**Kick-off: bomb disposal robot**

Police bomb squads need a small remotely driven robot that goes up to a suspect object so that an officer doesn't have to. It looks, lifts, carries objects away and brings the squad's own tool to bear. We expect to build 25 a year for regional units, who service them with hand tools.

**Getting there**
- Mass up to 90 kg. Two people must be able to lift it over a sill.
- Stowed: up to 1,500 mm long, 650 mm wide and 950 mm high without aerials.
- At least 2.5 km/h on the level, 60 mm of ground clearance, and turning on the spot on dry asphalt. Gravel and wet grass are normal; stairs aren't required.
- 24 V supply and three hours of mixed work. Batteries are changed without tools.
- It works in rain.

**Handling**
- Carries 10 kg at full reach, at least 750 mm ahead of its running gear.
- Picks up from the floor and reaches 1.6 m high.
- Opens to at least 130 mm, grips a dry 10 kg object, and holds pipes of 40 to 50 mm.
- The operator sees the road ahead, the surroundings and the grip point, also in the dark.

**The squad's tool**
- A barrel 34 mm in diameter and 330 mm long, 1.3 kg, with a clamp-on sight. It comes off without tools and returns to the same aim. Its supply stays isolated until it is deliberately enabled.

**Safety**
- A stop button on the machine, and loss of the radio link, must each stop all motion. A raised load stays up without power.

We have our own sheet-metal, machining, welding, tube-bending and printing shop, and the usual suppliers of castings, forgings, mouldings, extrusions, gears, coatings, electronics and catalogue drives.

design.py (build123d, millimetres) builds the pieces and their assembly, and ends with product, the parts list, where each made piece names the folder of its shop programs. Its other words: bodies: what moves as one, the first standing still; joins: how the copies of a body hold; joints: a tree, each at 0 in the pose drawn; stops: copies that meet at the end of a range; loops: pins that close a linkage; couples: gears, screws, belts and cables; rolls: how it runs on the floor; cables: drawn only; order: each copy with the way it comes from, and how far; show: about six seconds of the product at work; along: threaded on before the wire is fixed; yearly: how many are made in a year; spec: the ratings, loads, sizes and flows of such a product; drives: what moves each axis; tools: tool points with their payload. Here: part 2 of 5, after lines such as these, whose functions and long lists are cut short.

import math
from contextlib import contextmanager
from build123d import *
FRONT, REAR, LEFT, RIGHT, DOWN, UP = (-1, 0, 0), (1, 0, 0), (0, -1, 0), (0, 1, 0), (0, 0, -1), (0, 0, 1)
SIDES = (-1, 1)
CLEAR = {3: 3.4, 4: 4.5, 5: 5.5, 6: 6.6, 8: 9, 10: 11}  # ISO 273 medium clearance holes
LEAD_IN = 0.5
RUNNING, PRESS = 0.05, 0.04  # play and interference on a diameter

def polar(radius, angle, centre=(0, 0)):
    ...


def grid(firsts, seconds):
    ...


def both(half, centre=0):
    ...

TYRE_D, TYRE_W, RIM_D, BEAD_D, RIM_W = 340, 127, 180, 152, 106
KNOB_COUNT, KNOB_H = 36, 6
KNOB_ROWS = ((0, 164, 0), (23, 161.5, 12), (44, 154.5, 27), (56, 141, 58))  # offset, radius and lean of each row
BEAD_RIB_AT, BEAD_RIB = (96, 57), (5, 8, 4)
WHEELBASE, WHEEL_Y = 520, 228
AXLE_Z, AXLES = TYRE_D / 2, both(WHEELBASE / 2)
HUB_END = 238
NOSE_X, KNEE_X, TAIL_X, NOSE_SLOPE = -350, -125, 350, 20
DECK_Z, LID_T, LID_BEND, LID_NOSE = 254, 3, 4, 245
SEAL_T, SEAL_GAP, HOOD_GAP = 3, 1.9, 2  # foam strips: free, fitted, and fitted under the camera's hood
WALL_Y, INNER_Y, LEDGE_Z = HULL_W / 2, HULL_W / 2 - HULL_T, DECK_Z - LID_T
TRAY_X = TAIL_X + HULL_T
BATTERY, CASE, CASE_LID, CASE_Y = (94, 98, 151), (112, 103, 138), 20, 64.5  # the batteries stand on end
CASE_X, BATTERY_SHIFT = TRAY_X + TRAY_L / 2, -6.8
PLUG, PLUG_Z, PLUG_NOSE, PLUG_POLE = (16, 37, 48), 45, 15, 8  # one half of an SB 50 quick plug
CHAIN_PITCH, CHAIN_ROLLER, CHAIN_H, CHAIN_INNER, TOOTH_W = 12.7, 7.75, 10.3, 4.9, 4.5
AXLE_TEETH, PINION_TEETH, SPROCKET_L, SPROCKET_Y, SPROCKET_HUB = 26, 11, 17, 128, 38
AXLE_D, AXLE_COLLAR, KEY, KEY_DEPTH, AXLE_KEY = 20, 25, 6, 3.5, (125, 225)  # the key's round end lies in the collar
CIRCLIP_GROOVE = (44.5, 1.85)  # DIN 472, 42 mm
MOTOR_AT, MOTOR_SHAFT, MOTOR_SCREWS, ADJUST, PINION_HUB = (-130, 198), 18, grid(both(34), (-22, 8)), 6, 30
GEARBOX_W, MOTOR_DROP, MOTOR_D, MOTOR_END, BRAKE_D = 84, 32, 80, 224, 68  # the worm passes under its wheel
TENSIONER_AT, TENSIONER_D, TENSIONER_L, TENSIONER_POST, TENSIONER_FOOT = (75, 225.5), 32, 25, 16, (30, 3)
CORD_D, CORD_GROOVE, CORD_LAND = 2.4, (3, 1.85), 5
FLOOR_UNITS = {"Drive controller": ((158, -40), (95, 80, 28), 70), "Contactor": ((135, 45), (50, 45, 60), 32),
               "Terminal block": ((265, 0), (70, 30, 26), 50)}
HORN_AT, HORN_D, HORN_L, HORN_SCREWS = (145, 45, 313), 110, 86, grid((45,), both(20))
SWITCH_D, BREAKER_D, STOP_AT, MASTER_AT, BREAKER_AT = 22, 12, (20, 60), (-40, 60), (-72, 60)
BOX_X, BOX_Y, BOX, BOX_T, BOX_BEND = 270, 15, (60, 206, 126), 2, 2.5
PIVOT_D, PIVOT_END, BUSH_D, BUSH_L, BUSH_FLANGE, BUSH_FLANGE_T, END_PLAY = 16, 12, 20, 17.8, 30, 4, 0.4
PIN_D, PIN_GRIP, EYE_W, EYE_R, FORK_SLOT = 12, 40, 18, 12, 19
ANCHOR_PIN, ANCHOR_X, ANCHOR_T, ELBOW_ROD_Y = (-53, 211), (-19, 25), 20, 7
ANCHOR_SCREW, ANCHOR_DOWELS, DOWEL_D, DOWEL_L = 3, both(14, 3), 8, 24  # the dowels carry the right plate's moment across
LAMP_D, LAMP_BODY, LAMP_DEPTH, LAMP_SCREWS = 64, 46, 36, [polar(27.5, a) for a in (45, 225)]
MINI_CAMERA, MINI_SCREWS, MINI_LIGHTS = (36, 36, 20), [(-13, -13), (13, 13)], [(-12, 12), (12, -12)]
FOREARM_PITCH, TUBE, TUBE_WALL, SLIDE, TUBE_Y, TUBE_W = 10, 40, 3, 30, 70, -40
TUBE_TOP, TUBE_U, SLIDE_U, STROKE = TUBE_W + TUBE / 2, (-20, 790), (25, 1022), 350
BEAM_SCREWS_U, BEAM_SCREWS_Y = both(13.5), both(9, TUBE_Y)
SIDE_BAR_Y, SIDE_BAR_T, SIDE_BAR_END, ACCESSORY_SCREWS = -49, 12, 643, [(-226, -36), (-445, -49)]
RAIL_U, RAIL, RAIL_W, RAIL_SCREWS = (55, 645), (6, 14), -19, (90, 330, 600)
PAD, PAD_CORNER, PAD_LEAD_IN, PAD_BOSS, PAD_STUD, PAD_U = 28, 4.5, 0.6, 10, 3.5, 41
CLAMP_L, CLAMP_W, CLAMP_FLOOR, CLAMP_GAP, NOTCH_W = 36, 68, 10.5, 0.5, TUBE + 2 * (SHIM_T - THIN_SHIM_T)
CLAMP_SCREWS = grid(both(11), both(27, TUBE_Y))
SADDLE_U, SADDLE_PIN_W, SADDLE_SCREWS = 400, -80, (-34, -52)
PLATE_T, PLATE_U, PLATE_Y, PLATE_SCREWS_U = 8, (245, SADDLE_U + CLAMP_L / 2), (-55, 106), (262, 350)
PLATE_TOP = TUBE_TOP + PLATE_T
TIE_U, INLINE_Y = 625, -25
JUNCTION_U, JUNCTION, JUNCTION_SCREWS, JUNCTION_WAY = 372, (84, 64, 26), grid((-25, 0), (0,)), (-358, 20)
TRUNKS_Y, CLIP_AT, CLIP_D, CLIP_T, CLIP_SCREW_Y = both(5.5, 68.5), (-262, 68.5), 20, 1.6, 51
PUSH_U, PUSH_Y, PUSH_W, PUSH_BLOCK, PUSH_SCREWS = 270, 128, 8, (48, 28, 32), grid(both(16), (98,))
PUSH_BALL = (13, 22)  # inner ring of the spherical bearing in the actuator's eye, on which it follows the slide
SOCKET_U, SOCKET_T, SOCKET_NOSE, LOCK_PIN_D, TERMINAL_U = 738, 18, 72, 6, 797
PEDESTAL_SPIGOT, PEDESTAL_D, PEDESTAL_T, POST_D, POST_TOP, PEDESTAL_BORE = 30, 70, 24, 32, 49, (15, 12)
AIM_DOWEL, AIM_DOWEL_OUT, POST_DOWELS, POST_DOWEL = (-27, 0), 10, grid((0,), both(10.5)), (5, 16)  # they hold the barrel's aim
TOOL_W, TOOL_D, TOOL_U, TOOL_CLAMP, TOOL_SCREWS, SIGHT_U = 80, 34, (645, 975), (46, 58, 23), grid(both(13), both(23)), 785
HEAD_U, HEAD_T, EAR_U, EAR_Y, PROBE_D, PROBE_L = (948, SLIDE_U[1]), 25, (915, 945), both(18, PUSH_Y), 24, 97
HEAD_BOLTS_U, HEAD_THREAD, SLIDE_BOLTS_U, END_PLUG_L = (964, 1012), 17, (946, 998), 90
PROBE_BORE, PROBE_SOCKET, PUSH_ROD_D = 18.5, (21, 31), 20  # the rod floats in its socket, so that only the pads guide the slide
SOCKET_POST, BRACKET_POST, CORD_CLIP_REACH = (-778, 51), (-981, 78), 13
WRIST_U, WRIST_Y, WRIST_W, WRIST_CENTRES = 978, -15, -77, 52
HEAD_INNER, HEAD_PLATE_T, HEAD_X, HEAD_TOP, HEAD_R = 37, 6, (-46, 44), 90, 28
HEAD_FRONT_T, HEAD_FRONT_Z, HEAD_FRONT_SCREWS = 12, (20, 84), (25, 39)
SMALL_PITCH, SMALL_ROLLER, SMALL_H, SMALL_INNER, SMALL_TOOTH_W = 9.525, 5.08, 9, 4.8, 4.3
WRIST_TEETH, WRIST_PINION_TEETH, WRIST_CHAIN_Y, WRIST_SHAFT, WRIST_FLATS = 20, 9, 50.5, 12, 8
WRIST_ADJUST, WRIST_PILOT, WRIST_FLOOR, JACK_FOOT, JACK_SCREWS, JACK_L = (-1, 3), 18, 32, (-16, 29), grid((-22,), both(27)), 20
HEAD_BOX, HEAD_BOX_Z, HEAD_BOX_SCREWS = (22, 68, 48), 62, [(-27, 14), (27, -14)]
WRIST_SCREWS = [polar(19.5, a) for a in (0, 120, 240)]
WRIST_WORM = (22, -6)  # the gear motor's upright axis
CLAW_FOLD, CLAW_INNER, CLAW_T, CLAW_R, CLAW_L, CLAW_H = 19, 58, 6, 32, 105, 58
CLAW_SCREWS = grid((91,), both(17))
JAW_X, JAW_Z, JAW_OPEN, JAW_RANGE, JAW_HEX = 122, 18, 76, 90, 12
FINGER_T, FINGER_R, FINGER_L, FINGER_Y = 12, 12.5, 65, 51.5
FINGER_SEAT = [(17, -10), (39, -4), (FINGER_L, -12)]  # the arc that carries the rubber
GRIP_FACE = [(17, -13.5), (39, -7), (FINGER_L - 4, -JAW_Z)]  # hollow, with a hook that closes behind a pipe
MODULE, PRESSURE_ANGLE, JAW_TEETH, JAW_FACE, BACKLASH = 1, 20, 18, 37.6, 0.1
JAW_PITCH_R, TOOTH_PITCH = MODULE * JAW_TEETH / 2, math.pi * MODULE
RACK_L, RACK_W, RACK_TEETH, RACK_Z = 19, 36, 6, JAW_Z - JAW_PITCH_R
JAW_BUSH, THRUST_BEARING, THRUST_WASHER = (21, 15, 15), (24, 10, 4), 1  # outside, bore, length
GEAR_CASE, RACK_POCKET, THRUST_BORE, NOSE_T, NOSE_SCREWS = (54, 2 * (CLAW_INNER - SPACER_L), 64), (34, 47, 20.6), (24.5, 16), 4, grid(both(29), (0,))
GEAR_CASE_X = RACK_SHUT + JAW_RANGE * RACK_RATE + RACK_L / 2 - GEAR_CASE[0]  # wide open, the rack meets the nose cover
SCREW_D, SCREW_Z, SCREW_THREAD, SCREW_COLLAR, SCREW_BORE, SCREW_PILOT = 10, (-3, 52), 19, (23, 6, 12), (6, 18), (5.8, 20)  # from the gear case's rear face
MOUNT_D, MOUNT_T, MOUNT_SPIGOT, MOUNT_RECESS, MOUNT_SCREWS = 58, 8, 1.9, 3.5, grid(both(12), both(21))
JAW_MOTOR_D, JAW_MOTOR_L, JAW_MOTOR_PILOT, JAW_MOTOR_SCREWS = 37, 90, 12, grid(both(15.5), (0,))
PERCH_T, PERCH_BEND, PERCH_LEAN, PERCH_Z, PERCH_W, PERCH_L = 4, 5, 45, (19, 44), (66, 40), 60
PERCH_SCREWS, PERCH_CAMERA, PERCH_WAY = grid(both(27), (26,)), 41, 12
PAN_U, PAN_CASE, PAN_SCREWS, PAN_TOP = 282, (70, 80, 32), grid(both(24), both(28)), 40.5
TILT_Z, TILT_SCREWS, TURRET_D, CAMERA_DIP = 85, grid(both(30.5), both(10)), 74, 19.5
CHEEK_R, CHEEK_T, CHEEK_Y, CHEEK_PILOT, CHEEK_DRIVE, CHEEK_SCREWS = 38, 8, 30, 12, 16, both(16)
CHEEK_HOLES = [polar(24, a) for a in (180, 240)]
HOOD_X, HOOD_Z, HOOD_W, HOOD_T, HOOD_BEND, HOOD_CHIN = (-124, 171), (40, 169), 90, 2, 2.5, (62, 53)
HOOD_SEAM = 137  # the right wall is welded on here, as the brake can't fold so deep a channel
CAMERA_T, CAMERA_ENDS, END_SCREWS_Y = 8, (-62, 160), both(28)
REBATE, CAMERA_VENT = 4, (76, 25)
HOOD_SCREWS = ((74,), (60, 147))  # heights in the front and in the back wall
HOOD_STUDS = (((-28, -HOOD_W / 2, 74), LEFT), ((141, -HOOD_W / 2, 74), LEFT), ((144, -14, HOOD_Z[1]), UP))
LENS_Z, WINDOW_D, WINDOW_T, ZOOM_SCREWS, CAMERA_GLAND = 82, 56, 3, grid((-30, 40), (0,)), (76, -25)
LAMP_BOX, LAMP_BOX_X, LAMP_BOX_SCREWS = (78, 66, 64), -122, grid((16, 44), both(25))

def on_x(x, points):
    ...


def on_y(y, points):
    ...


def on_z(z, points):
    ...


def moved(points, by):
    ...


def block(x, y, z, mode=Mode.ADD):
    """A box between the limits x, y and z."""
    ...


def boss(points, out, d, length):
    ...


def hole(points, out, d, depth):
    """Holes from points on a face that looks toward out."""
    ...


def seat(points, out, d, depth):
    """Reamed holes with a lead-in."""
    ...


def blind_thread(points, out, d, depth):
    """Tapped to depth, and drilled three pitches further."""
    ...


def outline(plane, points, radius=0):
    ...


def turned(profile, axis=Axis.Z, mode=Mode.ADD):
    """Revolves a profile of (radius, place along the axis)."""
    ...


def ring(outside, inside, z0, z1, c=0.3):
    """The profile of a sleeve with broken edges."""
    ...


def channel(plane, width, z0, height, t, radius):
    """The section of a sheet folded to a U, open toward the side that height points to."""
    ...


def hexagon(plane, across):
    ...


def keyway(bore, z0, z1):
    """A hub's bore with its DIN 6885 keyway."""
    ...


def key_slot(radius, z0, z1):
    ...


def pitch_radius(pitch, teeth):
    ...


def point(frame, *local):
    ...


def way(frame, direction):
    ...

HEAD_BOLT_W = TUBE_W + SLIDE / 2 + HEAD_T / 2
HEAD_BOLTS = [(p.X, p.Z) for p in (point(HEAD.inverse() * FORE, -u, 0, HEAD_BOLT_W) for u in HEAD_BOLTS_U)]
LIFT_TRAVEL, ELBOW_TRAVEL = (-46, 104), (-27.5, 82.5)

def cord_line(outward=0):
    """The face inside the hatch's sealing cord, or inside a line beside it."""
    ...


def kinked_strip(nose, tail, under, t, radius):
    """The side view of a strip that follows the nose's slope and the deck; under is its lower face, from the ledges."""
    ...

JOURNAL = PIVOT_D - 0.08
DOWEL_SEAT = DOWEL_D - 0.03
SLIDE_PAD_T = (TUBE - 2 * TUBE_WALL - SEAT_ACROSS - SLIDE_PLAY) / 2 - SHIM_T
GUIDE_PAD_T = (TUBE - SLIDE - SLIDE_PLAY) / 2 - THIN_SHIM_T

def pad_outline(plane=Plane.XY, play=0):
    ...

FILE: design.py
def make_slide_pad():
    stud = (PAD_BOSS + 0.08) / 2
    with BuildPart() as part:
        extrude(pad_outline(), SLIDE_PAD_T)
        chamfer(part.edges().group_by(Axis.Z)[-1], PAD_LEAD_IN)
        turned([(0, -PAD_STUD), (stud - 0.3, -PAD_STUD), (stud, 0.3 - PAD_STUD), (stud, 0), (0, 0)])
    return part.part


def make_guide_pad():
    with BuildPart() as part:
        extrude(pad_outline(), GUIDE_PAD_T)
        chamfer(part.edges().group_by(Axis.Z)[-1], PAD_LEAD_IN)
    return part.part


def make_shim(thick):
    with BuildPart() as part:
        extrude(pad_outline(), thick)
        hole([(0, 0, 0)], DOWN, PAD_BOSS + 0.5, thick)
    return part.part


def make_side_bar():
    face = -SIDE_BAR_T / 2
    with BuildPart() as part:
        block((-SIDE_BAR_END, -TUBE_U[0]), both(SIDE_BAR_T / 2), both(TUBE / 2, TUBE_W))
        blind_thread([(-u, 0, TUBE_TOP) for u in (*BEAM_SCREWS_U, *PLATE_SCREWS_U, TIE_U)], UP, 6, 17)
        hole(on_y(face, grid((-SADDLE_U,), SADDLE_SCREWS)), LEFT, CLEAR[8], SIDE_BAR_T)
        hole([(-u, face, RAIL_W - 4) for u in RAIL_SCREWS], LEFT, 3, SIDE_BAR_T)
        hole(on_y(face, ACCESSORY_SCREWS), LEFT, 8, SIDE_BAR_T)
    return part.part


def make_rail():
    thick, high = RAIL
    with BuildPart() as part:
        block((-RAIL_U[1], -RAIL_U[0]), (-thick, 0), both(high / 2, RAIL_W))
        hole([(-u, -thick, RAIL_W - 4) for u in RAIL_SCREWS], LEFT, CLEAR[3], thick)
    return part.part


CLAMP_TOP, CLAMP_BOTTOM = TUBE_TOP - CLAMP_GAP, TUBE_W - TUBE / 2 - CLAMP_FLOOR


def tube_notch():
    """The notch that grips the outer tube when the plate above is drawn down."""
    block(both(CLAMP_L), both(NOTCH_W / 2, TUBE_Y), (TUBE_W - TUBE / 2, TUBE_TOP), Mode.SUBTRACT)
    blind_thread(on_z(CLAMP_TOP, CLAMP_SCREWS), UP, 5, 14)


def make_tube_clamp():
    with BuildPart() as part:
        block(both(CLAMP_L / 2), both(CLAMP_W / 2, TUBE_Y), (CLAMP_BOTTOM, CLAMP_TOP))
        tube_notch()
    return part.part


def make_lift_saddle():
    left, low = SIDE_BAR_Y + SIDE_BAR_T / 2, SADDLE_PIN_W - 12.5
    with BuildPart() as part:
        block(both(CLAMP_L / 2), (left, TUBE_Y + CLAMP_W / 2), (CLAMP_BOTTOM, CLAMP_TOP))
        block(both(CLAMP_L / 2), both(PIN_GRIP / 2, ELBOW_ROD_Y), (low, CLAMP_BOTTOM))
        block(both(CLAMP_L), both(FORK_SLOT / 2, ELBOW_ROD_Y), (low, SADDLE_PIN_W + EYE_R + 4), Mode.SUBTRACT)
        tube_notch()
        seat([(0, ELBOW_ROD_Y - PIN_GRIP / 2, SADDLE_PIN_W)], LEFT, PIN_D, PIN_GRIP)
        blind_thread(on_y(left, grid((0,), SADDLE_SCREWS)), LEFT, 8, 16)
    return part.part


def make_camera_plate():
    with BuildPart() as part:
        extrude(outline(Plane.XY, [(-PLATE_U[i], PLATE_Y[k]) for i, k in ((1, 0), (0, 0), (0, 1), (1, 1))], 4), PLATE_T, dir=UP)
        hole([(-u, SIDE_BAR_Y, PLATE_T) for u in PLATE_SCREWS_U], UP, CLEAR[6], PLATE_T)
        hole(on_z(PLATE_T, moved(CLAMP_SCREWS, (-SADDLE_U, 0))), UP, CLEAR[5], PLATE_T)
        hole(on_z(PLATE_T, [*moved(PAN_SCREWS, (-PAN_U, 0)), *[(-JUNCTION_U - x, y) for x, y in JUNCTION_SCREWS]]), UP, CLEAR[4], PLATE_T)
        hole(on_z(PLATE_T, moved(PUSH_SCREWS, (-PUSH_U, 0))), UP, 6, PLATE_T)
        hole(on_z(PLATE_T, [JUNCTION_WAY]), UP, 10, PLATE_T)
        hole([(CLIP_AT[0], CLIP_SCREW_Y, PLATE_T)], UP, 5, PLATE_T)
    return part.part


def make_tie_plate():
    with BuildPart() as part:
        extrude(outline(Plane.XY, [(s * CLAMP_L / 2, PLATE_Y[k]) for s, k in ((-1, 0), (1, 0), (1, 1), (-1, 1))], 4), PLATE_T, dir=UP)
        hole([(0, SIDE_BAR_Y, PLATE_T)], UP, CLEAR[6], PLATE_T)
        hole(on_z(PLATE_T, CLAMP_SCREWS), UP, CLEAR[5], PLATE_T)
        hole([(x, INLINE_Y + 20, PLATE_T) for x in both(9)], UP, 4, PLATE_T)
    return part.part


PUSH_FACE = PUSH_Y - PUSH_BALL[1] / 2


def make_anchor_block():
    long, wide, high = PUSH_BLOCK
    with BuildPart() as part:
        block(both(long / 2), (PUSH_FACE - wide, PUSH_FACE), (0, high))
        hole(on_z(high, PUSH_SCREWS), UP, CLEAR[6], high)
        hole([(0, PUSH_FACE, PUSH_W - PLATE_TOP)], RIGHT, 8, wide)
    return part.part


def make_tool_socket():
    with BuildPart() as part:
        with BuildSketch() as sketch:
            Polygon((PEDESTAL_D / 2, -CLAMP_W / 2), (PEDESTAL_D / 2, CLAMP_W / 2), (-20, CLAMP_W / 2), (-SOCKET_NOSE, 14), (-SOCKET_NOSE, -14), (-20, -CLAMP_W / 2), align=None)
            fillet(sketch.vertices(), 3)
        extrude(amount=SOCKET_T)
        screws = on_z(SOCKET_T, moved(CLAMP_SCREWS, (0, -TUBE_Y)))
        hole(screws, UP, CLEAR[5], SOCKET_T)
        hole(screws, UP, 10, 6)
        seat([(0, 0, SOCKET_T)], UP, PEDESTAL_SPIGOT, SOCKET_T)
        seat(on_z(SOCKET_T, [AIM_DOWEL]), UP, DOWEL_SEAT, SOCKET_T)
        hole(on_z(SOCKET_T, moved([(-TERMINAL_U, TUBE_Y), SOCKET_POST], (SOCKET_U, -TUBE_Y))), UP, 6, SOCKET_T)
        hole([(0, -CLAMP_W / 2, SOCKET_T / 2)], LEFT, LOCK_PIN_D + 0.1, CLAMP_W)
    return part.part


POST_H, (POST_DOWEL_SEAT, POST_DOWEL_FIT) = POST_TOP - TUBE_TOP - SOCKET_T, both(0.02, POST_DOWEL[0])


def make_tool_pedestal():
    c, spigot, low = 1, (PEDESTAL_SPIGOT - RUNNING) / 2, 1 - SOCKET_T
    bore, floor = PEDESTAL_BORE[0] / 2, PEDESTAL_BORE[1]
    with BuildPart() as part:
        turned([(bore, low), (spigot - c, low), (spigot, low + c), (spigot, 0), (PEDESTAL_D / 2 - c, 0), (PEDESTAL_D / 2, c), (PEDESTAL_D / 2, PEDESTAL_T - c),
                (PEDESTAL_D / 2 - c, PEDESTAL_T), (POST_D / 2, PEDESTAL_T), (POST_D / 2, POST_H - LEAD_IN), (POST_D / 2 - LEAD_IN, POST_H),
                (CLEAR[8] / 2, POST_H), (CLEAR[8] / 2, floor), (bore, floor)])
        hole([(0, -spigot, -SOCKET_T / 2)], LEFT, LOCK_PIN_D + 0.2, 2 * spigot)
        seat(on_z(0, [AIM_DOWEL]), DOWN, DOWEL_D + RUNNING, PEDESTAL_T)
        seat(on_z(POST_H, POST_DOWELS), UP, POST_DOWEL_SEAT, POST_DOWEL[1] / 2 + 1)
    return part.part


def make_tool_cradle():
    long, wide, _ = TOOL_CLAMP
    with BuildPart() as part:
        block(both(long / 2), both(wide / 2), (POST_TOP - TOOL_W, -1))
        hole([(long / 2, 0, 0)], REAR, TOOL_D, long)
        hole([(0, 0, POST_TOP - TOOL_W)], DOWN, 8, TOOL_W - POST_TOP)
        seat(on_z(POST_TOP - TOOL_W, POST_DOWELS), DOWN, POST_DOWEL_FIT, POST_DOWEL[1] / 2 + 1)
        blind_thread(on_z(-1, TOOL_SCREWS), UP, 5, 14)
    return part.part


def make_tool_cap():
    long, wide, high = TOOL_CLAMP
    with BuildPart() as part:
        block(both(long / 2), both(wide / 2), (1, high))
        hole([(long / 2, 0, 0)], REAR, TOOL_D, long)
        hole(on_z(high, TOOL_SCREWS), UP, CLEAR[5], high)
    return part.part


HEAD_FACE, HEAD_RIGHT, EAR_TOP = WRIST_Y + HEAD_INNER + HEAD_PLATE_T, TUBE_Y + 20, PUSH_W + 18


def make_head_bracket():
    low, (rear, front), right = TUBE_W + SLIDE / 2, HEAD_U, HEAD_RIGHT
    with BuildPart() as part:
        with BuildSketch(Plane.XY.offset(low)) as sketch:
            Polygon((-front, HEAD_FACE), (-rear, HEAD_FACE), (-EAR_U[0], TUBE_Y), (-EAR_U[0], EAR_Y[1]), (-EAR_U[1], EAR_Y[1]), (-EAR_U[1], right), (-front, right), align=None)
            fillet(sketch.vertices().sort_by_distance((-EAR_U[1], right, 0))[0], 12)
        extrude(amount=HEAD_T)
        block((-EAR_U[1], -EAR_U[0]), EAR_Y, (low, EAR_TOP))
        seat([(-EAR_U[1], PUSH_Y, PUSH_W)], FRONT, PROBE_D, EAR_U[1] - EAR_U[0])
        hole([(-sum(EAR_U) / 2, PUSH_Y, EAR_TOP)], UP, 5, EAR_TOP - low)
        hole([(-sum(EAR_U) / 2, PUSH_Y, EAR_TOP)], UP, CLEAR[5], EAR_TOP - PUSH_W)
        hole(on_z(low, [*((-u, TUBE_Y) for u in SLIDE_BOLTS_U), BRACKET_POST]), DOWN, 6, HEAD_T)
        hole([(-u, HEAD_FACE, HEAD_BOLT_W) for u in HEAD_BOLTS_U], LEFT, CLEAR[6], right - HEAD_FACE)
    return part.part


def make_probe_tube():
    c, outside, bore, socket, deep = LEAD_IN, (PROBE_D - RUNNING) / 2, PROBE_BORE / 2, PROBE_SOCKET[0] / 2, PROBE_SOCKET[1]
    with BuildPart() as part:
        turned([(socket + c, 0), (outside - c, 0), (outside, c), (outside, PROBE_L - c), (outside - c, PROBE_L), (bore + c, PROBE_L), (bore, PROBE_L - c),
                (bore, deep + socket - bore), (socket, deep), (socket, c)])
        hole([(PROBE_D / 2, 0, (EAR_U[1] - EAR_U[0]) / 2)], REAR, CLEAR[5], PROBE_D)
    return part.part


# ---------------------------------------------------------------- made pieces: wrist and claw

HEAD_FRONT_X = HEAD_X[0] + HEAD_FRONT_T / 2


def make_head_plate():
    face, (front, back) = -HEAD_PLATE_T / 2, HEAD_X
    with BuildPart() as part:
        with BuildSketch(Plane.XZ) as sketch:
            Polygon(polar(HEAD_R, -30), (back, 22), (back, HEAD_TOP), (front, HEAD_TOP), (front, 18), polar(HEAD_R, 210), align=None)
            fillet(sketch.vertices().filter_by(lambda v: v.Y > 0), 6)
            Circle(HEAD_R)
        extrude(amount=HEAD_PLATE_T / 2, both=True)
        hole([(0, face, 0)], LEFT, PIVOT_D, HEAD_PLATE_T)
        with BuildSketch(Plane.XZ):
            for points, wide in (([(0, WRIST_CENTRES)], WRIST_PILOT + 0.3), (HEAD_BOLTS, CLEAR[6])):
                with Locations(*moved(points, (0, sum(WRIST_ADJUST) / 2))):
                    SlotCenterToCenter(WRIST_ADJUST[1] - WRIST_ADJUST[0], wide, 90)
        extrude(amount=HEAD_PLATE_T, both=True, mode=Mode.SUBTRACT)
        hole(on_y(face, grid((HEAD_FRONT_X,), HEAD_FRONT_SCREWS)), LEFT, CLEAR[5], HEAD_PLATE_T)
    return part.part


def make_head_front():
    half, (low, high), toe, instep = HEAD_FRONT_T / 2, HEAD_FRONT_Z, JACK_FOOT[0] - HEAD_FRONT_X, JACK_FOOT[1]
    with BuildPart() as part:
        block(both(half), both(HEAD_INNER), (low, high))
        block((half, toe), both(HEAD_INNER), (low, instep))
        hole(on_z(low, moved(JACK_SCREWS, (-HEAD_FRONT_X, 0))), DOWN, 5, instep - low)
        hole(on_x(-half, moved(HEAD_BOX_SCREWS, (0, HEAD_BOX_Z))), FRONT, 4, HEAD_FRONT_T)
        for s in SIDES:
            blind_thread(on_y(s * HEAD_INNER, grid((0,), HEAD_FRONT_SCREWS)), (0, s, 0), 5, 12)
    return part.part


def make_wrist_pin():
    c, press, journal, end = LEAD_IN, (PIVOT_D + PRESS) / 2, JOURNAL / 2, CLAW_INNER + CLAW_T + BUSH_FLANGE_T - HEAD_INNER
    with BuildPart() as part:
        turned([(0, -3), (11 - c, -3), (11, c - 3), (11, 0), (press, 0), (press, HEAD_PLATE_T - c), (journal, HEAD_PLATE_T),
                (journal, end - 1), (journal - 1, end), (0, end)])
    return part.part


def make_claw_plate():
    face = -CLAW_T / 2
    with BuildPart() as part:
        with BuildSketch(Plane.XZ) as sketch:
            Polygon((0, -CLAW_H / 2), (CLAW_L, -CLAW_H / 2), (CLAW_L, CLAW_H / 2), (0, CLAW_H / 2), align=None)
            fillet(sketch.vertices().group_by(Axis.X)[-1], 6)
            Circle(CLAW_R)
        extrude(amount=CLAW_T / 2, both=True)
        hole([(0, face, 0)], LEFT, BUSH_D, CLAW_T)
        hole(on_y(face, WRIST_SCREWS), LEFT, CLEAR[4], CLAW_T)
        hole(on_y(face, CLAW_SCREWS), LEFT, CLEAR[6], CLAW_T)
    return part.part


def make_gear_case():  # packed with grease
    long, wide, high = GEAR_CASE
    with BuildPart() as part:
        with BuildSketch(Plane.YZ):
            RectangleRounded(wide, high, 3)
        extrude(amount=long)
        with BuildSketch(Plane.YZ.offset(long)):
            RectangleRounded(*RACK_POCKET[1:], 5.5)
        extrude(amount=-RACK_POCKET[0], mode=Mode.SUBTRACT)
        hole([(0, 0, 0)], FRONT, CLEAR[SCREW_D], long)
        seat([(0, 0, 0)], FRONT, *THRUST_BORE)
        blind_thread(on_x(0, MOUNT_SCREWS + PERCH_SCREWS), FRONT, 4, 10)
        blind_thread(on_x(long, NOSE_SCREWS), REAR, 4, 14)
        for s in SIDES:
            seat(on_y(s * wide / 2, grid((JAW_X - GEAR_CASE_X,), both(JAW_Z))), (0, s, 0), JAW_BUSH[0], wide)
            blind_thread(on_y(s * wide / 2, moved(CLAW_SCREWS, (-GEAR_CASE_X, 0))), (0, s, 0), 6, 12)
    return part.part


def make_nose_cover():
    with BuildPart() as part:
        with BuildSketch(Plane.YZ):
            RectangleRounded(*GEAR_CASE[1:], 3)
        extrude(amount=NOSE_T)
        hole(on_x(NOSE_T, NOSE_SCREWS), REAR, CLEAR[4], NOSE_T)
    return part.part


PERCH = Location((0, 0, PERCH_Z[1]), (0, PERCH_LEAN, 0))


def make_camera_bracket():
    (low, knee), (wide, narrow), shoulder = PERCH_Z, PERCH_W, 12
    lines = [[(-t, low), (-t, knee + t * math.tan(math.radians(PERCH_LEAN / 2))), (point(PERCH, -t, 0, PERCH_L).X, point(PERCH, -t, 0, PERCH_L).Z)] for t in (0, PERCH_T)]
    with BuildPart() as part:
        with BuildSketch(Plane.XZ) as sketch:
            Polygon(*lines[0], *lines[1][::-1], align=None)
            for line, r in zip(lines, (PERCH_BEND, PERCH_BEND + PERCH_T)):
                fillet(sketch.vertices().sort_by_distance((*line[1], 0))[0], r)
        extrude(amount=wide / 2, both=True)
        hole([(0, 0, 0)], REAR, MOUNT_D + 1, PERCH_T)
        hole(on_x(0, PERCH_SCREWS), REAR, CLEAR[4], PERCH_T)
        leaf = Plane(PERCH.position, x_dir=RIGHT, z_dir=way(PERCH, REAR))
        for s in SIDES:
            extrude(outline(leaf, [(s * wide / 2, shoulder), (s * wide / 2, PERCH_L), (s * narrow / 2, PERCH_L)]), PERCH_T, both=True, mode=Mode.SUBTRACT)
        hole([leaf.from_local_coords(p) for p in moved(MINI_SCREWS, (0, PERCH_CAMERA))], leaf.z_dir, 3, PERCH_T)
        hole([leaf.from_local_coords((0, PERCH_CAMERA))], leaf.z_dir, PERCH_WAY, PERCH_T)
    return part.part


def make_motor_mount():
    c, bore, spigot, flange = 0.3, JAW_MOTOR_PILOT / 2, (THRUST_BORE[0] - RUNNING) / 2, MOUNT_D / 2
    with BuildPart() as part:
        turned([(bore + c, -MOUNT_T), (flange - c, -MOUNT_T), (flange, c - MOUNT_T), (flange, -c), (flange - c, 0), (spigot, 0), (spigot, MOUNT_SPIGOT - c),
                (spigot - c, MOUNT_SPIGOT), (bore + c, MOUNT_SPIGOT), (bore, MOUNT_SPIGOT - c), (bore, c - MOUNT_T)])
        hole(on_z(0, MOUNT_SCREWS), UP, CLEAR[4], MOUNT_T)
        hole(on_z(0, JAW_MOTOR_SCREWS), UP, CLEAR[3], MOUNT_T)
        hole(on_z(0, JAW_MOTOR_SCREWS), UP, 6.2, MOUNT_RECESS)
    return part.part


SCREW_SET = sum(SCREW_COLLAR[1:]) / 2


def make_jaw_screw():
    c, r, bore, (root, tip), (collar, low, high) = 0.3, SCREW_D / 2, SCREW_BORE[0] / 2, SCREW_Z, SCREW_COLLAR
    with BuildPart() as part:
        turned([(bore + c, root), (r - c, root), (r, root + c), (r, low), (collar / 2, low), (collar / 2, high), (r, high), (r, tip - 1), (r - 1, tip), (0, tip),
                (0, root + SCREW_BORE[1]), (bore, root + SCREW_BORE[1]), (bore, root + c)])
        hole([(0, 0, root)], DOWN, *SCREW_PILOT)
        hole([(collar / 2, 0, SCREW_SET)], REAR, 4, collar / 2)
    return part.part


def rack_blank():
    with BuildPart() as part:
        Box(RACK_L, RACK_W, 2 * (RACK_Z + MODULE))
        hole([(RACK_L / 2, 0, 0)], REAR, SCREW_D, RACK_L)
    return part.part


def make_rack():
    flank = math.tan(math.radians(PRESSURE_ANGLE))
    gap = [(s * (TOOTH_PITCH / 4 + h * MODULE * flank), RACK_Z + h * MODULE) for s, h in ((-1, -1.25), (1, -1.25), (1, 1.1), (-1, 1.1))]
    with BuildPart() as part:
        add(rack_blank())
        with BuildSketch(Plane.XZ):
            with GridLocations(TOOTH_PITCH, 0, RACK_TEETH + 1, 1):
                Polygon(*gap, align=None)
            mirror(about=Plane.XZ)
        extrude(amount=RACK_W, both=True, mode=Mode.SUBTRACT)
    return part.part


JAW_JOURNAL, JAW_ENDS = JAW_BUSH[1] - RUNNING, both(FINGER_T / 2, FINGER_Y)


def jaw_shaft_blank():
    c, journal, tip = LEAD_IN, JAW_JOURNAL / 2, JAW_PITCH_R + MODULE
    half = [(0, JAW_ENDS[1]), (journal - 3 * c, JAW_ENDS[1]), (journal, JAW_ENDS[1] - 3 * c), (journal, JAW_FACE / 2), (tip - c, JAW_FACE / 2), (tip, JAW_FACE / 2 - c)]
    with BuildPart() as part:
        turned(half + [(r, -z) for r, z in half[::-1]])
    return part.part


def make_jaw_shaft():  # three teeth to each flat, so that any flat times it
    pressure = math.radians(PRESSURE_ANGLE)
    base, over, root = JAW_PITCH_R * math.cos(pressure), JAW_PITCH_R + 1.25 * MODULE, JAW_PITCH_R - 1.25 * MODULE
    involute = lambda a: math.tan(a) - a
    half = lambda r: math.degrees((TOOTH_PITCH / 2 + BACKLASH) / 2 / JAW_PITCH_R - involute(pressure) + involute(math.acos(min(base / r, 1))))
    radii = [base + (over - base) * k / 5 for k in range(6)]
    with BuildSketch() as gap:
        with BuildLine():
            for s in SIDES:
                Spline(*(polar(r, s * half(r)) for r in radii))
            Polyline(*(polar(r, s * half(base)) for r, s in ((base, -1), (root, -1), (root, 1), (base, 1))))
            Line(*(polar(over, s * half(over)) for s in SIDES))
        make_face()
    with BuildPart() as part:
        add(jaw_shaft_blank())
        with BuildSketch():
            with PolarLocations(0, JAW_TEETH, 180 / JAW_TEETH):
                add(gap.sketch)
        extrude(amount=JAW_FACE / 2, both=True, mode=Mode.SUBTRACT)
        with BuildSketch(Plane.XY.offset(JAW_ENDS[0]), Plane.XY.offset(-JAW_ENDS[1])):
            Circle(JAW_JOURNAL)
            RegularPolygon(JAW_HEX / 2, 6, major_radius=False, mode=Mode.SUBTRACT)
        extrude(amount=FINGER_T, mode=Mode.SUBTRACT)
    return part.part


def make_finger():
    heel, back, tip = polar(FINGER_R, 280), polar(FINGER_R, 90), (FINGER_L, -7)
    with BuildPart() as part:
        with BuildSketch():
            with BuildLine():
                ThreePointArc(back, (-FINGER_R, 0), heel)
                Line(heel, FINGER_SEAT[0])
                ThreePointArc(*FINGER_SEAT)
                Line(FINGER_SEAT[-1], tip)
                ThreePointArc(tip, (39, 9), back)
            make_face()
        extrude(amount=FINGER_T / 2, both=True)
        extrude(hexagon(Plane.XY, JAW_HEX + RUNNING), FINGER_T, both=True, mode=Mode.SUBTRACT)
        hole([(0, -FINGER_R, 0)], LEFT, 4, FINGER_R)
    return part.part

def make_finger_pad():
    with BuildPart() as part:
        with BuildSketch():
            with BuildLine():
                ThreePointArc(*FINGER_SEAT)
                Polyline(FINGER_SEAT[-1], (FINGER_L, -JAW_Z), GRIP_FACE[-1])
                ThreePointArc(*GRIP_FACE)
                Line(GRIP_FACE[0], FINGER_SEAT[0])
            make_face()
        extrude(amount=FINGER_T / 2, both=True)
    return part.part


# ---------------------------------------------------------------- made pieces: camera head

CAMERA_INNER, CAMERA_FLOOR = HOOD_W / 2 - HOOD_T, HOOD_Z[0] + CAMERA_T
BASE_X, REBATE_Y = (CAMERA_ENDS[0] - CAMERA_T / 2, CAMERA_ENDS[1] + CAMERA_T / 2), CAMERA_INNER - HOOD_GAP


def make_tilt_cheek():
    face, top = -CHEEK_T / 2, HOOD_Z[0]
    with BuildPart() as part:
        with BuildSketch(Plane.XZ):
            Circle(CHEEK_R)
            Polygon(polar(CHEEK_R, 20), (26, top), (-26, top), polar(CHEEK_R, 160), align=None)
        extrude(amount=CHEEK_T / 2, both=True)
        hole([(0, face, 0)], LEFT, CHEEK_PILOT, CHEEK_T)
        hole(on_y(face, [(0, CHEEK_DRIVE), *CHEEK_HOLES]), LEFT, CLEAR[4], CHEEK_T)
        blind_thread([(x, 0, top) for x in CHEEK_SCREWS], UP, 4, 10)
    return part.part


def make_camera_base():
    with BuildPart() as part:
        block(BASE_X, both(CAMERA_INNER), (0, CAMERA_T - REBATE))
        block(BASE_X, both(REBATE_Y), (0, CAMERA_T))
        screws = [*grid(CHEEK_SCREWS, both(CHEEK_Y + CHEEK_T / 2)), *ZOOM_SCREWS, *grid(CAMERA_ENDS, END_SCREWS_Y)]
        hole(on_z(CAMERA_T, screws), UP, CLEAR[4], CAMERA_T)
        hole(on_z(0, [CAMERA_GLAND, CAMERA_VENT]), DOWN, 12, CAMERA_T)
    return part.part


def wall_outline(inset, radius):
    """The inside of the housing, less an inset all round."""
    half, low, high = CAMERA_INNER - inset, CAMERA_FLOOR + inset, HOOD_Z[1] - HOOD_T - inset
    with BuildSketch(Plane.YZ) as sketch:
        Polygon((-half, low), (half, low), (half, high), (-half, high), align=None)
        fillet(sketch.vertices().group_by(Axis.Y)[-1], radius - inset)
    return sketch.sketch


def camera_wall(heights, inward):
    extrude(wall_outline(0, HOOD_BEND + 0.5), CAMERA_T / 2, both=True)
    extrude(wall_outline(HOOD_GAP, HOOD_BEND), CAMERA_T / 2 + REBATE, dir=inward)
    blind_thread([(0, y, CAMERA_FLOOR) for y in END_SCREWS_Y], DOWN, 4, 10)
    for s in SIDES:
        blind_thread(on_y(s * CAMERA_INNER, grid((0,), heights)), (0, s, 0), 3, 7)


def make_camera_front():
    with BuildPart() as part:
        camera_wall(HOOD_SCREWS[0], REAR)
        hole([(-CAMERA_T / 2, 0, LENS_Z)], FRONT, WINDOW_D - 10, CAMERA_T + REBATE)
        hole([(-CAMERA_T / 2, 0, LENS_Z)], FRONT, WINDOW_D + 2, WINDOW_T)
    return part.part


def make_camera_back():
    with BuildPart() as part:
        camera_wall(HOOD_SCREWS[1], FRONT)
    return part.part


HOOD_HOLES = [(x, z) for x, heights in zip(CAMERA_ENDS, HOOD_SCREWS) for z in heights]
LAMP_WIRE_X = 72.5


def hood_chin():
    front, low = HOOD_X[0], HOOD_Z[0]
    extrude(outline(Plane.XZ, [(front, low), (front + HOOD_CHIN[0], low), (front, low + HOOD_CHIN[1])]), HOOD_W, both=True, mode=Mode.SUBTRACT)


def make_hood_wall():
    with BuildPart() as part:
        block(HOOD_X, (CAMERA_INNER, HOOD_W / 2), (HOOD_Z[0], HOOD_SEAM))
        hood_chin()
        hole(on_y(HOOD_W / 2, HOOD_HOLES), RIGHT, CLEAR[3], HOOD_T)
    return part.part


def make_hood():
    (front, back), (low, top) = HOOD_X, HOOD_Z
    with BuildPart() as part:
        extrude(channel(Plane.YZ.offset(front), HOOD_W, top, low - top, HOOD_T, HOOD_BEND), back - front, dir=REAR)
        block(HOOD_X, (0, HOOD_W), (low, HOOD_SEAM), Mode.SUBTRACT)
        hood_chin()
        hole(on_y(-HOOD_W / 2, HOOD_HOLES), LEFT, CLEAR[3], HOOD_W)
        hole(on_z(top, moved(LAMP_BOX_SCREWS, (LAMP_BOX_X, 0))), UP, CLEAR[4], HOOD_T)
        hole([(LAMP_BOX_X + LAMP_WIRE_X, 0, top)], UP, CLEAR[6], HOOD_T)
        for at, out in HOOD_STUDS:
            hole([at], out, CLEAR[3], HOOD_T)
    return part.part


def make_lamp_box():
    long, wide, high = LAMP_BOX
    with BuildPart() as part:
        block((0, long), both(wide / 2), (0, high))
        hole([(0, 0, high / 2)], FRONT, LAMP_BODY + 1, long - 20)
        hole([(long - 20, 0, high / 2)], FRONT, 24, 18)
        blind_thread(on_x(0, moved(LAMP_SCREWS, (0, high / 2))), FRONT, 3, 8)
        blind_thread(on_z(0, LAMP_BOX_SCREWS), DOWN, 4, 8)
        hole([(LAMP_WIRE_X, 0, 0)], DOWN, CLEAR[6], high / 2)
    return part.part


# ---------------------------------------------------------------- bought pieces: wheels and chain drives

def make_tyre():
    bead, half, seat_w = BEAD_D / 2, TYRE_W / 2, RIM_W / 2 - 5
    crown = TYRE_D / 2 - KNOB_H
    with BuildPart() as part:
        with BuildSketch(Plane.XZ):
            with BuildLine():
                for s in SIDES:
                    Polyline((bead + 12, s * (seat_w - 8)), (bead, s * (seat_w - 10)), (bead, s * seat_w), (RIM_D / 2 + 1, s * seat_w), (RIM_D / 2 + 3, s * (seat_w + 8)))
                    ThreePointArc((RIM_D / 2 + 3, s * (seat_w + 8)), (120, s * half), (152, s * 49))
                    ThreePointArc((bead + 12, s * (seat_w - 8)), (120, s * (half - 6)), (148, s * 45))
                ThreePointArc((152, -49), (crown, 0), (152, 49))
                ThreePointArc((148, -45), (crown - 6, 0), (148, 45))
            make_face()
        revolve(axis=Axis.Z)
        for offset, radius, lean in KNOB_ROWS:
            size = (2 * KNOB_H - 1, 18, 16) if lean < 45 else (7, 14, 13)
            rows = [Location((radius + 0.5, 0, s * offset), (0, -s * lean, 0)) for s in (SIDES if offset else (1,))]
            with Locations(*(Rot(0, 0, 360 * k / KNOB_COUNT) * row for k in range(KNOB_COUNT) for row in rows)):
                Box(*size)
        with Locations(*(Rot(0, 0, 360 * k / KNOB_COUNT) * Pos(BEAD_RIB_AT[0], 0, s * BEAD_RIB_AT[1]) for k in range(KNOB_COUNT) for s in SIDES)):
            Box(*BEAD_RIB)
    return part.part


def make_rim():
    flange, bead, well, edge, seat_w, t = RIM_D / 2, BEAD_D / 2, 60, RIM_W / 2, RIM_W / 2 - 5, 2.5
    inner, outer = SPROCKET_Y + 2 * SPROCKET_L - WHEEL_Y, HUB_END - WHEEL_Y
    half = [(well, 22), (bead, 29), (bead, seat_w), (flange, seat_w), (flange, edge), (flange - 5, edge), (flange - 7, seat_w + t), (bead - t, seat_w + t - 1),
            (bead - t - 1, 31), (well - t, 24), (well - t - 2, 6), (well - 8, 2)]
    with BuildPart() as part:
        turned(half + [(20, 2), (17, 5), (17, outer), (0, outer), (0, inner), (17, inner), (17, -5), (20, -2)] + [(r, -z) for r, z in half[::-1]])
        keyway(AXLE_D, inner, outer)
        boss([(0, -well + 2, -14)], (0, 0.7, -0.7), 8, 28)  # valve
    return part.part


def sprocket_face(pitch, roller, teeth, z):
    radius, gap = pitch_radius(pitch, teeth), roller / 2 + 0.15
    lip, flare = polar(gap, 120), polar(pitch / 2, 30)
    with BuildSketch(Plane.XY.offset(z)) as sketch:
        Circle(radius + 0.36 * roller)
        with PolarLocations(radius, teeth):
            Circle(gap, mode=Mode.SUBTRACT)
            Polygon((lip[0], -lip[1]), (lip[0] + flare[0], -lip[1] - flare[1]), (lip[0] + flare[0], lip[1] + flare[1]), lip, align=None, mode=Mode.SUBTRACT)
    return sketch.sketch


def make_sprocket(teeth, bore, hub, rows=1):
    with BuildPart() as part:
        boss([(0, 0, 0)], UP, hub, rows * SPROCKET_L)
        for row in range(rows):
            extrude(sprocket_face(CHAIN_PITCH, CHAIN_ROLLER, teeth, row * SPROCKET_L), TOOTH_W, dir=UP)
        keyway(bore, 0, rows * SPROCKET_L)
    return part.part


def make_chain(wheels, pitch, roller, height, inner):
    """A closed roller chain, anticlockwise round wheels (centre, radius, teeth); a negative radius bears on the chain's back."""
    headings = []
    for (a, ra, _), (b, rb, _) in zip(wheels, wheels[1:] + wheels[:1]):
        headings.append(math.degrees(math.atan2(b[1] - a[1], b[0] - a[0]) + math.asin((ra - rb) / math.dist(a, b))))
    seated = []
    for (centre, radius, teeth), arrives, leaves in zip(wheels, headings[-1:] + headings, headings):
        if teeth:
            first, step = arrives - 90, 360 / teeth
            gaps = range(math.ceil(first / step), math.floor((first + (leaves - arrives) % 360) / step) + 1)
            seated.append([Vector(polar(radius, k * step, centre)) for k in gaps])
        else:
            seated.append([Vector(polar(radius, (arrives + leaves) / 2 - 90, centre)) + Vector(s * pitch / 2, 0) for s in SIDES[::-1]])
    pins = []
    for here, there in zip(seated, seated[1:] + seated[:1]):
        along = (there[0] - here[-1]).normalized() * pitch
        start, run = here[-1] + along, there[0] - here[-1] - 2 * along
        links = round(run.length / pitch)
        pins += here + [start + run * k / links for k in range(links + 1)]
    with BuildSketch() as plates:
        with Locations(*pins):
            Circle(height / 2)
        across = [Vector(-(b - a).Y, (b - a).X).normalized() * 0.36 * height for a, b in zip(pins, pins[1:] + pins[:1])]
        add([Face(Wire.make_polygon([a - n, b - n, b + n, a + n])) for a, b, n in zip(pins, pins[1:] + pins[:1], across)])
    with BuildPart() as part:
        for s in SIDES:
            extrude(Pos(0, 0, s * inner / 2) * plates.sketch, 0.27 * pitch, dir=(0, 0, s))
        with Locations(*pins):
            Cylinder(roller / 2, inner)
    return part.part


AXLE_WHEELS = [((x, AXLE_Z), pitch_radius(CHAIN_PITCH, AXLE_TEETH), AXLE_TEETH) for x in AXLES]
DRIVE_CHAIN = (CHAIN_PITCH, CHAIN_ROLLER, CHAIN_H, CHAIN_INNER)


def make_axle_chain():
    return make_chain([*AXLE_WHEELS, (TENSIONER_AT, -(TENSIONER_D + CHAIN_H) / 2, 0)], *DRIVE_CHAIN)


def make_motor_chain():
    return make_chain([AXLE_WHEELS[0], (MOTOR_AT, pitch_radius(CHAIN_PITCH, PINION_TEETH), PINION_TEETH)], *DRIVE_CHAIN)


def make_wrist_chain():
    wheels = [((0, z), pitch_radius(SMALL_PITCH, teeth), teeth) for z, teeth in ((0, WRIST_TEETH), (WRIST_CENTRES, WRIST_PINION_TEETH))]
    return make_chain(wheels, SMALL_PITCH, SMALL_ROLLER, SMALL_H, SMALL_INNER)


def make_wrist_sprocket():
    hub = CLAW_INNER - WRIST_CHAIN_Y
    with BuildPart() as part:
        extrude(sprocket_face(SMALL_PITCH, SMALL_ROLLER, WRIST_TEETH, -SMALL_TOOTH_W / 2), SMALL_TOOTH_W, dir=UP)
        boss([(0, 0, 0)], UP, 48, hub)
        hole([(0, 0, hub)], UP, BUSH_D + 0.1, 2 * hub)
        hole(on_z(hub, WRIST_SCREWS), UP, 4, 2 * hub)
    return part.part


def make_wrist_pinion():
    with BuildPart() as part:
        extrude(sprocket_face(SMALL_PITCH, SMALL_ROLLER, WRIST_PINION_TEETH, -SMALL_TOOTH_W / 2), SMALL_TOOTH_W, dir=UP)
        boss([(0, 0, 0)], UP, 16, 8)
        with BuildSketch():
            Circle(WRIST_SHAFT / 2)
            Rectangle(WRIST_FLATS, 2 * WRIST_SHAFT, mode=Mode.INTERSECT)
        extrude(amount=8, both=True, mode=Mode.SUBTRACT)
    return part.part


PINION_FACE = SPROCKET_Y + TOOTH_W - INNER_Y  # its hub looks inward, clear of the axle chain
MOTOR_TIP = PINION_FACE - 0.3
MOTOR_KEY = both(8, PINION_FACE - SPROCKET_L / 2 - 0.2)


def make_drive_motor():  # both faces are alike, and the shaft goes in from either
    half = GEARBOX_W / 2
    with BuildPart() as part:
        block(both(44), both(half), (-62, 31))
        fillet(part.edges().filter_by(Axis.Y), 8)
        boss([(44, 0, -MOTOR_DROP)], REAR, MOTOR_D, 140)  # motor
        boss([(MOTOR_END, 0, -MOTOR_DROP)], FRONT, BRAKE_D, 40)  # brake
        hole([(0, half, 0)], RIGHT, 22 + RUNNING, GEARBOX_W)
        hole([(0, 10, 0)], RIGHT, 56, 20)
        for s in SIDES:
            hole(on_y(s * half, MOTOR_SCREWS), (0, s, 0), 6, 14)
    return part.part


def make_drive_shaft():
    with BuildPart() as part:
        boss([(0, 0, -GEARBOX_W)], UP, 22, GEARBOX_W + PINION_FACE - SPROCKET_L)
        boss([(0, 0, -GEARBOX_W / 2 - 9.9)], UP, 54, 19.8)  # worm wheel
        boss([(0, 0, 0)], UP, MOTOR_SHAFT - 0.02, MOTOR_TIP)
        extrude(key_slot(MOTOR_SHAFT / 2, MOTOR_KEY[0], MOTOR_TIP + KEY), KEY, dir=REAR, mode=Mode.SUBTRACT)
        hole([(0, 0, MOTOR_TIP)], UP, 6, 16)
    return part.part


def make_key(length, square_end=False):
    with BuildPart() as part:
        extrude(key_slot(KEY_DEPTH, 0, length), KEY, dir=REAR)
        if square_end:
            block((0, KEY), both(KEY / 2), (length / 2, length))
    return part.part


def make_sleeve(outside, inside, length):
    with BuildPart() as part:
        turned(ring(outside, inside, 0, length, 0.2))
    return part.part


def make_circlip():
    with BuildPart() as part:
        boss([(0, 0, 0)], UP, CIRCLIP_GROOVE[0], 1.75)
        hole([(0.8, 0, 1.75)], UP, 37.6, 1.75)
        block((0, 30), both(4), (0, 1.75), Mode.SUBTRACT)
    return part.part


# ---------------------------------------------------------------- bought pieces: actuators and gearmotors

def eye(x, shank):
    """An actuator's eye at x, with a tang that reaches shank along the axis."""
    boss([(x, -EYE_W / 2, 0)], RIGHT, 2 * EYE_R, EYE_W)
    block((x, x + shank), both(EYE_W / 2), both(EYE_R - 2))
    hole([(x, EYE_W / 2, 0)], RIGHT, PIN_D + 0.1, EYE_W)


NUT_L = 12  # the screw nut on the rod's inner end, which meets the ends of its room


def rod_room(nut, travel, nose, d):
    hole([(nose, 0, 0)], REAR, d + 0.1, nose - nut)
    hole([(nut + NUT_L + travel[1], 0, 0)], REAR, d + 4.1, NUT_L + travel[1] - travel[0])


def make_rod(nut, length, d):
    with BuildPart() as part:
        boss([(nut, 0, 0)], REAR, d, length - nut - EYE_R - 7)
        boss([(nut, 0, 0)], REAR, d + 4, NUT_L)
        eye(length, -EYE_R - 8)
    return part.part


LIFT_NUT, LIFT_NOSE, ELBOW_NUT, PUSH_NUT = 168, 320, 190, 180
PANCAKE_AT, PANCAKE_D = (66, 25, 26), 92


def make_lift_case():
    with BuildPart() as part:
        block((18, 96), both(25), (-23, 38))
        fillet(part.edges(), 2)
        boss([(40, -25, 24), (74, -25, 24), (40, -25, -10), (74, -25, -10)], LEFT, 6, 1.5)
        boss([(96, 0, 0)], REAR, 32, LIFT_NOSE - 96)
        eye(0, 19)
        rod_room(LIFT_NUT, LIFT_TRAVEL, LIFT_NOSE, 18)
    return part.part


def make_pancake_motor():
    r = PANCAKE_D / 2
    with BuildPart() as part:
        turned([(0, 0), (r - 12, 0), (r - 8, 4), (r - 6, 9), (r, 9), (r, 15), (r - 6, 15), (r - 8, 20), (r - 12, 23), (12, 23), (12, 25), (0, 25)])
        boss([(*polar(r - 3, a), 7.5) for a in range(0, 360, 60)], UP, 4, 9)
    return part.part


def make_elbow_case():
    with BuildPart() as part:
        turned([(0, 23), (20, 23), (22, 25), (22, 150), (18, 156), (18, 318), (16, 320), (0, 320)], Axis.X)
        eye(0, 24)
        rod_room(ELBOW_NUT, ELBOW_TRAVEL, 320, 20)
    return part.part


def make_push_case():
    with BuildPart() as part:
        turned([(0, 28), (18, 28), (20, 30), (20, 170), (17, 175), (17, 608), (15, 610), (0, 610)], Axis.X)
        eye(0, 29)
        boss([(0, -PUSH_BALL[1] / 2, 0)], RIGHT, *PUSH_BALL)
        hole([(0, PUSH_BALL[1] / 2, 0)], RIGHT, 8.2, PUSH_BALL[1])
        rod_room(PUSH_NUT, (0, STROKE), 610, PUSH_ROD_D)
    return part.part


def make_push_rod():
    with BuildPart() as part:
        boss([(PUSH_NUT, 0, 0)], REAR, PUSH_ROD_D, EAR_U[1] - PUSH_U - PUSH_NUT)
        boss([(PUSH_NUT, 0, 0)], REAR, 24, NUT_L)
        hole([(sum(EAR_U) / 2 - PUSH_U, 0, PUSH_ROD_D / 2)], UP, CLEAR[5], PUSH_ROD_D)
    return part.part


def make_wrist_motor():
    with BuildPart() as part:
        block((HEAD_X[0] + HEAD_FRONT_T + 2, 46), both(HEAD_INNER), (WRIST_FLOOR, HEAD_TOP - 2))
        fillet(part.edges().filter_by(Axis.Y), 5)
        boss(on_z(HEAD_TOP - 2, [WRIST_WORM]), UP, 54, 81)  # motor
        with BuildSketch(Plane((*WRIST_WORM, HEAD_TOP + 79))):  # its end plate
            RectangleRounded(56, 56, 10)
        extrude(amount=6)
        boss(on_z(HEAD_TOP + 85, [WRIST_WORM]), UP, 24, 8)
        boss(on_z(HEAD_TOP + 93, [WRIST_WORM]), UP, 10, 9)
        boss([(0, -HEAD_INNER, WRIST_CENTRES)], LEFT, WRIST_PILOT, HEAD_PLATE_T)
        hole([(0, -HEAD_INNER - HEAD_PLATE_T, WRIST_CENTRES)], LEFT, WRIST_SHAFT + RUNNING, 60)
        hole([(0, WRIST_WORM[1] - 7, WRIST_CENTRES)], LEFT, 34, 14)
        for s in SIDES:  # its mounting threads end short of the worm
            hole(on_y(s * HEAD_INNER, HEAD_BOLTS), (0, s, 0), 6, HEAD_THREAD)
    return part.part


def make_wrist_shaft():
    tip = WRIST_CHAIN_Y + 7.5
    with BuildPart() as part:
        boss([(0, 0, -13.9)], UP, WRIST_SHAFT - 0.02, tip + 13.9)
        boss([(0, 0, -WRIST_WORM[1] - 6.9)], UP, 32, 13.8)  # worm wheel
        for s in SIDES:
            block((s * (WRIST_FLATS / 2 - 0.02), s * WRIST_SHAFT), both(WRIST_SHAFT), (WRIST_CHAIN_Y - SMALL_TOOTH_W / 2, tip), Mode.SUBTRACT)
        hole([(0, 0, tip)], UP, 4, 12)
    return part.part


def make_jaw_motor():
    with BuildPart() as part:
        turned([(0, -JAW_MOTOR_L), (17, -JAW_MOTOR_L), (17.5, -30), (JAW_MOTOR_D / 2, -30), (JAW_MOTOR_D / 2, 0), (JAW_MOTOR_PILOT / 2 - 0.02, 0), (JAW_MOTOR_PILOT / 2 - 0.02, 3),
                (3.02, 3), (3.02, -6), (8, -6), (8, -12), (0, -12)], Axis.X)
        hole(on_x(0, JAW_MOTOR_SCREWS), REAR, 3, 7)
    return part.part


def make_jaw_motor_shaft():
    with BuildPart() as part:
        turned([(0, -11.9), (7.5, -11.9), (7.5, -6.1), (2.99, -6.1), (2.99, 22), (0, 22)])
        block((2.5, 4), both(4), (8, 22), Mode.SUBTRACT)
    return part.part


def make_pan_motor():
    long, wide, high = PAN_CASE
    with BuildPart() as part:
        block(both(long / 2), both(wide / 2), (0, high))
        fillet(part.edges().filter_by(Axis.Z), 5)
        hole([(0, 0, high)], UP, 20 + RUNNING, 28)
        hole([(0, 0, high - 8)], UP, 42, 12)
        hole(on_z(0, PAN_SCREWS), DOWN, 4, 10)
    return part.part


def make_pan_flange():
    high = PAN_CASE[2]
    with BuildPart() as part:
        turned([(0, 4.1), (10, 4.1), (10, high - 19.9), (20, high - 19.9), (20, high - 8.1), (10, high - 8.1), (10, high + 0.5), (TURRET_D / 2, high + 0.5), (TURRET_D / 2, PAN_TOP), (0, PAN_TOP)])
        hole(on_z(PAN_TOP, TILT_SCREWS), UP, 4, 8)
    return part.part


TILT_FOOT = 3.5


def make_tilt_motor():
    with BuildPart() as part:
        boss([(0, 0, PAN_TOP)], UP, TURRET_D, TILT_FOOT)
        block(both(22), both(23), (PAN_TOP, TILT_Z))
        boss([(0, -24, TILT_Z)], RIGHT, 52, 48)
        hole([(0, 24, TILT_Z)], RIGHT, 14 + RUNNING, 48)
        hole([(0, 6, TILT_Z)], RIGHT, 46, 12)
        hole(on_z(PAN_TOP, TILT_SCREWS), DOWN, CLEAR[4], TILT_FOOT)
    return part.part


def make_tilt_shaft():
    tip = CHEEK_Y + CHEEK_T - 0.5
    half = [(0, tip), (CHEEK_PILOT / 2 - 0.02, tip), (CHEEK_PILOT / 2 - 0.02, CHEEK_Y), (21, CHEEK_Y), (21, 24.3), (7, 24.3), (7, 5.9), (22, 5.9)]
    with BuildPart() as part:
        turned(half + [(r, -z) for r, z in half[::-1]])
        for s in SIDES:
            hole([(0, 0, s * tip)], (0, 0, s), 6, 16)
            hole([(CHEEK_DRIVE, 0, s * CHEEK_Y)], (0, 0, s), 4, 5.7)
    return part.part


# ---------------------------------------------------------------- bought pieces: electrics and held items

def make_lid_seal():
    under = (SEAL_GAP + SEAL_T) / 2
    with BuildPart() as part:
        extrude(kinked_strip(LID_NOSE - 0.5, TRAY_X, -under, SEAL_T, LID_BEND - under), WALL_Y, both=True)
        block((NOSE_X, TAIL_X), both(INNER_Y), (0, DECK_Z), Mode.SUBTRACT)
    return part.part


def make_hatch_seal():
    line = cord_line().outer_wire()
    with BuildPart() as part:
        with BuildSketch(Plane(line @ 0, z_dir=line % 0)) as section:
            Circle(CORD_D / 2)
        sweep(section.sketch, line)
    return part.part


def make_box_seal():
    with BuildPart() as part:
        with BuildSketch(Plane.YZ.offset(-SEAL_T)):
            RectangleRounded(*BOX[1:], 2)
            Rectangle(*(size - 10 for size in BOX[1:]), mode=Mode.SUBTRACT)
        extrude(amount=SEAL_T)
    return part.part


def make_wall_seal():
    with BuildPart() as part:
        extrude(wall_outline(HOOD_GAP - SEAL_T, HOOD_BEND), REBATE / 2, both=True)
        extrude(wall_outline(HOOD_GAP, HOOD_BEND), REBATE, both=True, mode=Mode.SUBTRACT)
    return part.part


def make_base_seal():
    with BuildPart() as part:
        block(BASE_X, both(SEAL_T / 2), (-REBATE, 0))
    return part.part


def make_floor_unit(name):
    _, (long, wide, high), span = FLOOR_UNITS[name]
    with BuildPart() as part:
        block(both(long / 2), both(wide / 2), (0, high))
        fillet(part.edges().filter_by(Axis.Z), 3)
        boss([(x, y, high) for x, y in grid((0, *both(long / 2 - 8)), both(wide / 4))], UP, 7, 6)  # terminals
        hole([(x, 0, 0) for x in both(span / 2)], DOWN, 5, 10)
    return part.part


def make_battery():
    long, wide, high = BATTERY
    with BuildPart() as part:
        block(both(long / 2), both(wide / 2), (0, high))
        fillet(part.edges().filter_by(Axis.Z), 4)
        boss(on_x(long / 2, grid(both(wide / 2 - 20), (high - 24,))), REAR, 12, 3)  # M5 terminals for ring lugs
    return part.part


def make_battery_case():
    long, wide, high = CASE
    with BuildPart() as part:
        block(both(long / 2), both(wide / 2), (0, high))
        fillet(part.edges().filter_by(Axis.Z), 5)
        chamfer(part.edges().group_by(Axis.Z)[0], 1.5)
        block((long / 2, long / 2 + PLUG[0]), both(PLUG[1] / 2), (PLUG_Z, PLUG_Z + PLUG[2]))  # the quick plug's fixed half
        block((long / 2 + 2, long / 2 + PLUG[0] - 2), both(PLUG[1] / 2 - 2), both(PLUG_NOSE, PLUG_Z + PLUG[2]), Mode.SUBTRACT)
        block(both(long / 2 - 2), both(wide / 2 - 2), (2, high), Mode.SUBTRACT)
        block((BATTERY_SHIFT + BATTERY[0] / 2 + 0.2, long / 2), both(2), (0, high))  # a rib keeps the terminals off the wall
    return part.part


def make_battery_plug():
    thick, wide, long = PLUG
    with BuildPart() as part:
        block(both(thick / 2), both(wide / 2), (0, long - PLUG_NOSE))
        block(both((thick + PRESS) / 2 - 2), both(wide / 2 - 2), (-PLUG_NOSE, 0))  # its sprung contacts grip
        chamfer(part.edges().group_by(Axis.Z)[0], 1)
    return part.part


def make_case_lid():
    long, wide, _ = CASE
    with BuildPart() as part:
        block(both(long / 2), both(wide / 2), (0, CASE_LID))
        fillet(part.edges().filter_by(Axis.Z), 5)
        chamfer(part.edges().group_by(Axis.Z)[-1], 1.5)
        block(both(long / 2 - 2), both(wide / 2 - 2), (0, CASE_LID - 3), Mode.SUBTRACT)
        block((BATTERY_SHIFT + BATTERY[0] / 2 + 0.2, long / 2 - 2.2), (4, 20), (-6, CASE_LID))  # a tongue locates it in the case
        block(both(3), both(16), (CASE_LID, CASE_LID + 8))  # strap loop
        block(both(3), both(13), (CASE_LID, CASE_LID + 5), Mode.SUBTRACT)
        boss([(long / 2 - 7, 0, CASE_LID)], UP, 7, 2)  # vent cap
        for x in both(long / 4):  # ribs that bear on the battery
            block(both(1.5, x), both(wide / 2 - 2), (BATTERY[2] + 2 - CASE[2], CASE_LID))
    return part.part


def make_horn():
    r, foot = HORN_D / 2, DECK_Z - HORN_AT[2]
    with BuildPart() as part:
        turned([(r - 4, 0), (r, 0), (r, 5), (r - 5, 9), (r - 12, 55), (r - 17, HORN_L - 8), (r - 24, HORN_L), (0, HORN_L), (0, 55), (r - 16, 55), (r - 8, 8)], Axis.X)
        block((25, 65), both(28), (foot, foot + 8))
        block((35, 55), both(10), (foot, 12 - r + 1))
        hole(on_z(foot, HORN_SCREWS), DOWN, 5, 8)
    return part.part


def make_horn_cone():
    r = HORN_D / 2
    with BuildPart() as part:
        turned([(0, 8), (8, 10), (16, 20), (20, 53), (r - 17.7, 53), (r - 10, 8), (r - 8, 8), (r - 16, 55), (0, 55)], Axis.X)
    return part.part


def make_stop_button():
    with BuildPart() as part:
        turned([(0, -34), (SWITCH_D / 2, -34), (SWITCH_D / 2, 0), (15, 0), (15, 10), (10, 10), (10, 18), (20, 18), (20, 25), (14, 30), (0, 31)])
    return part.part
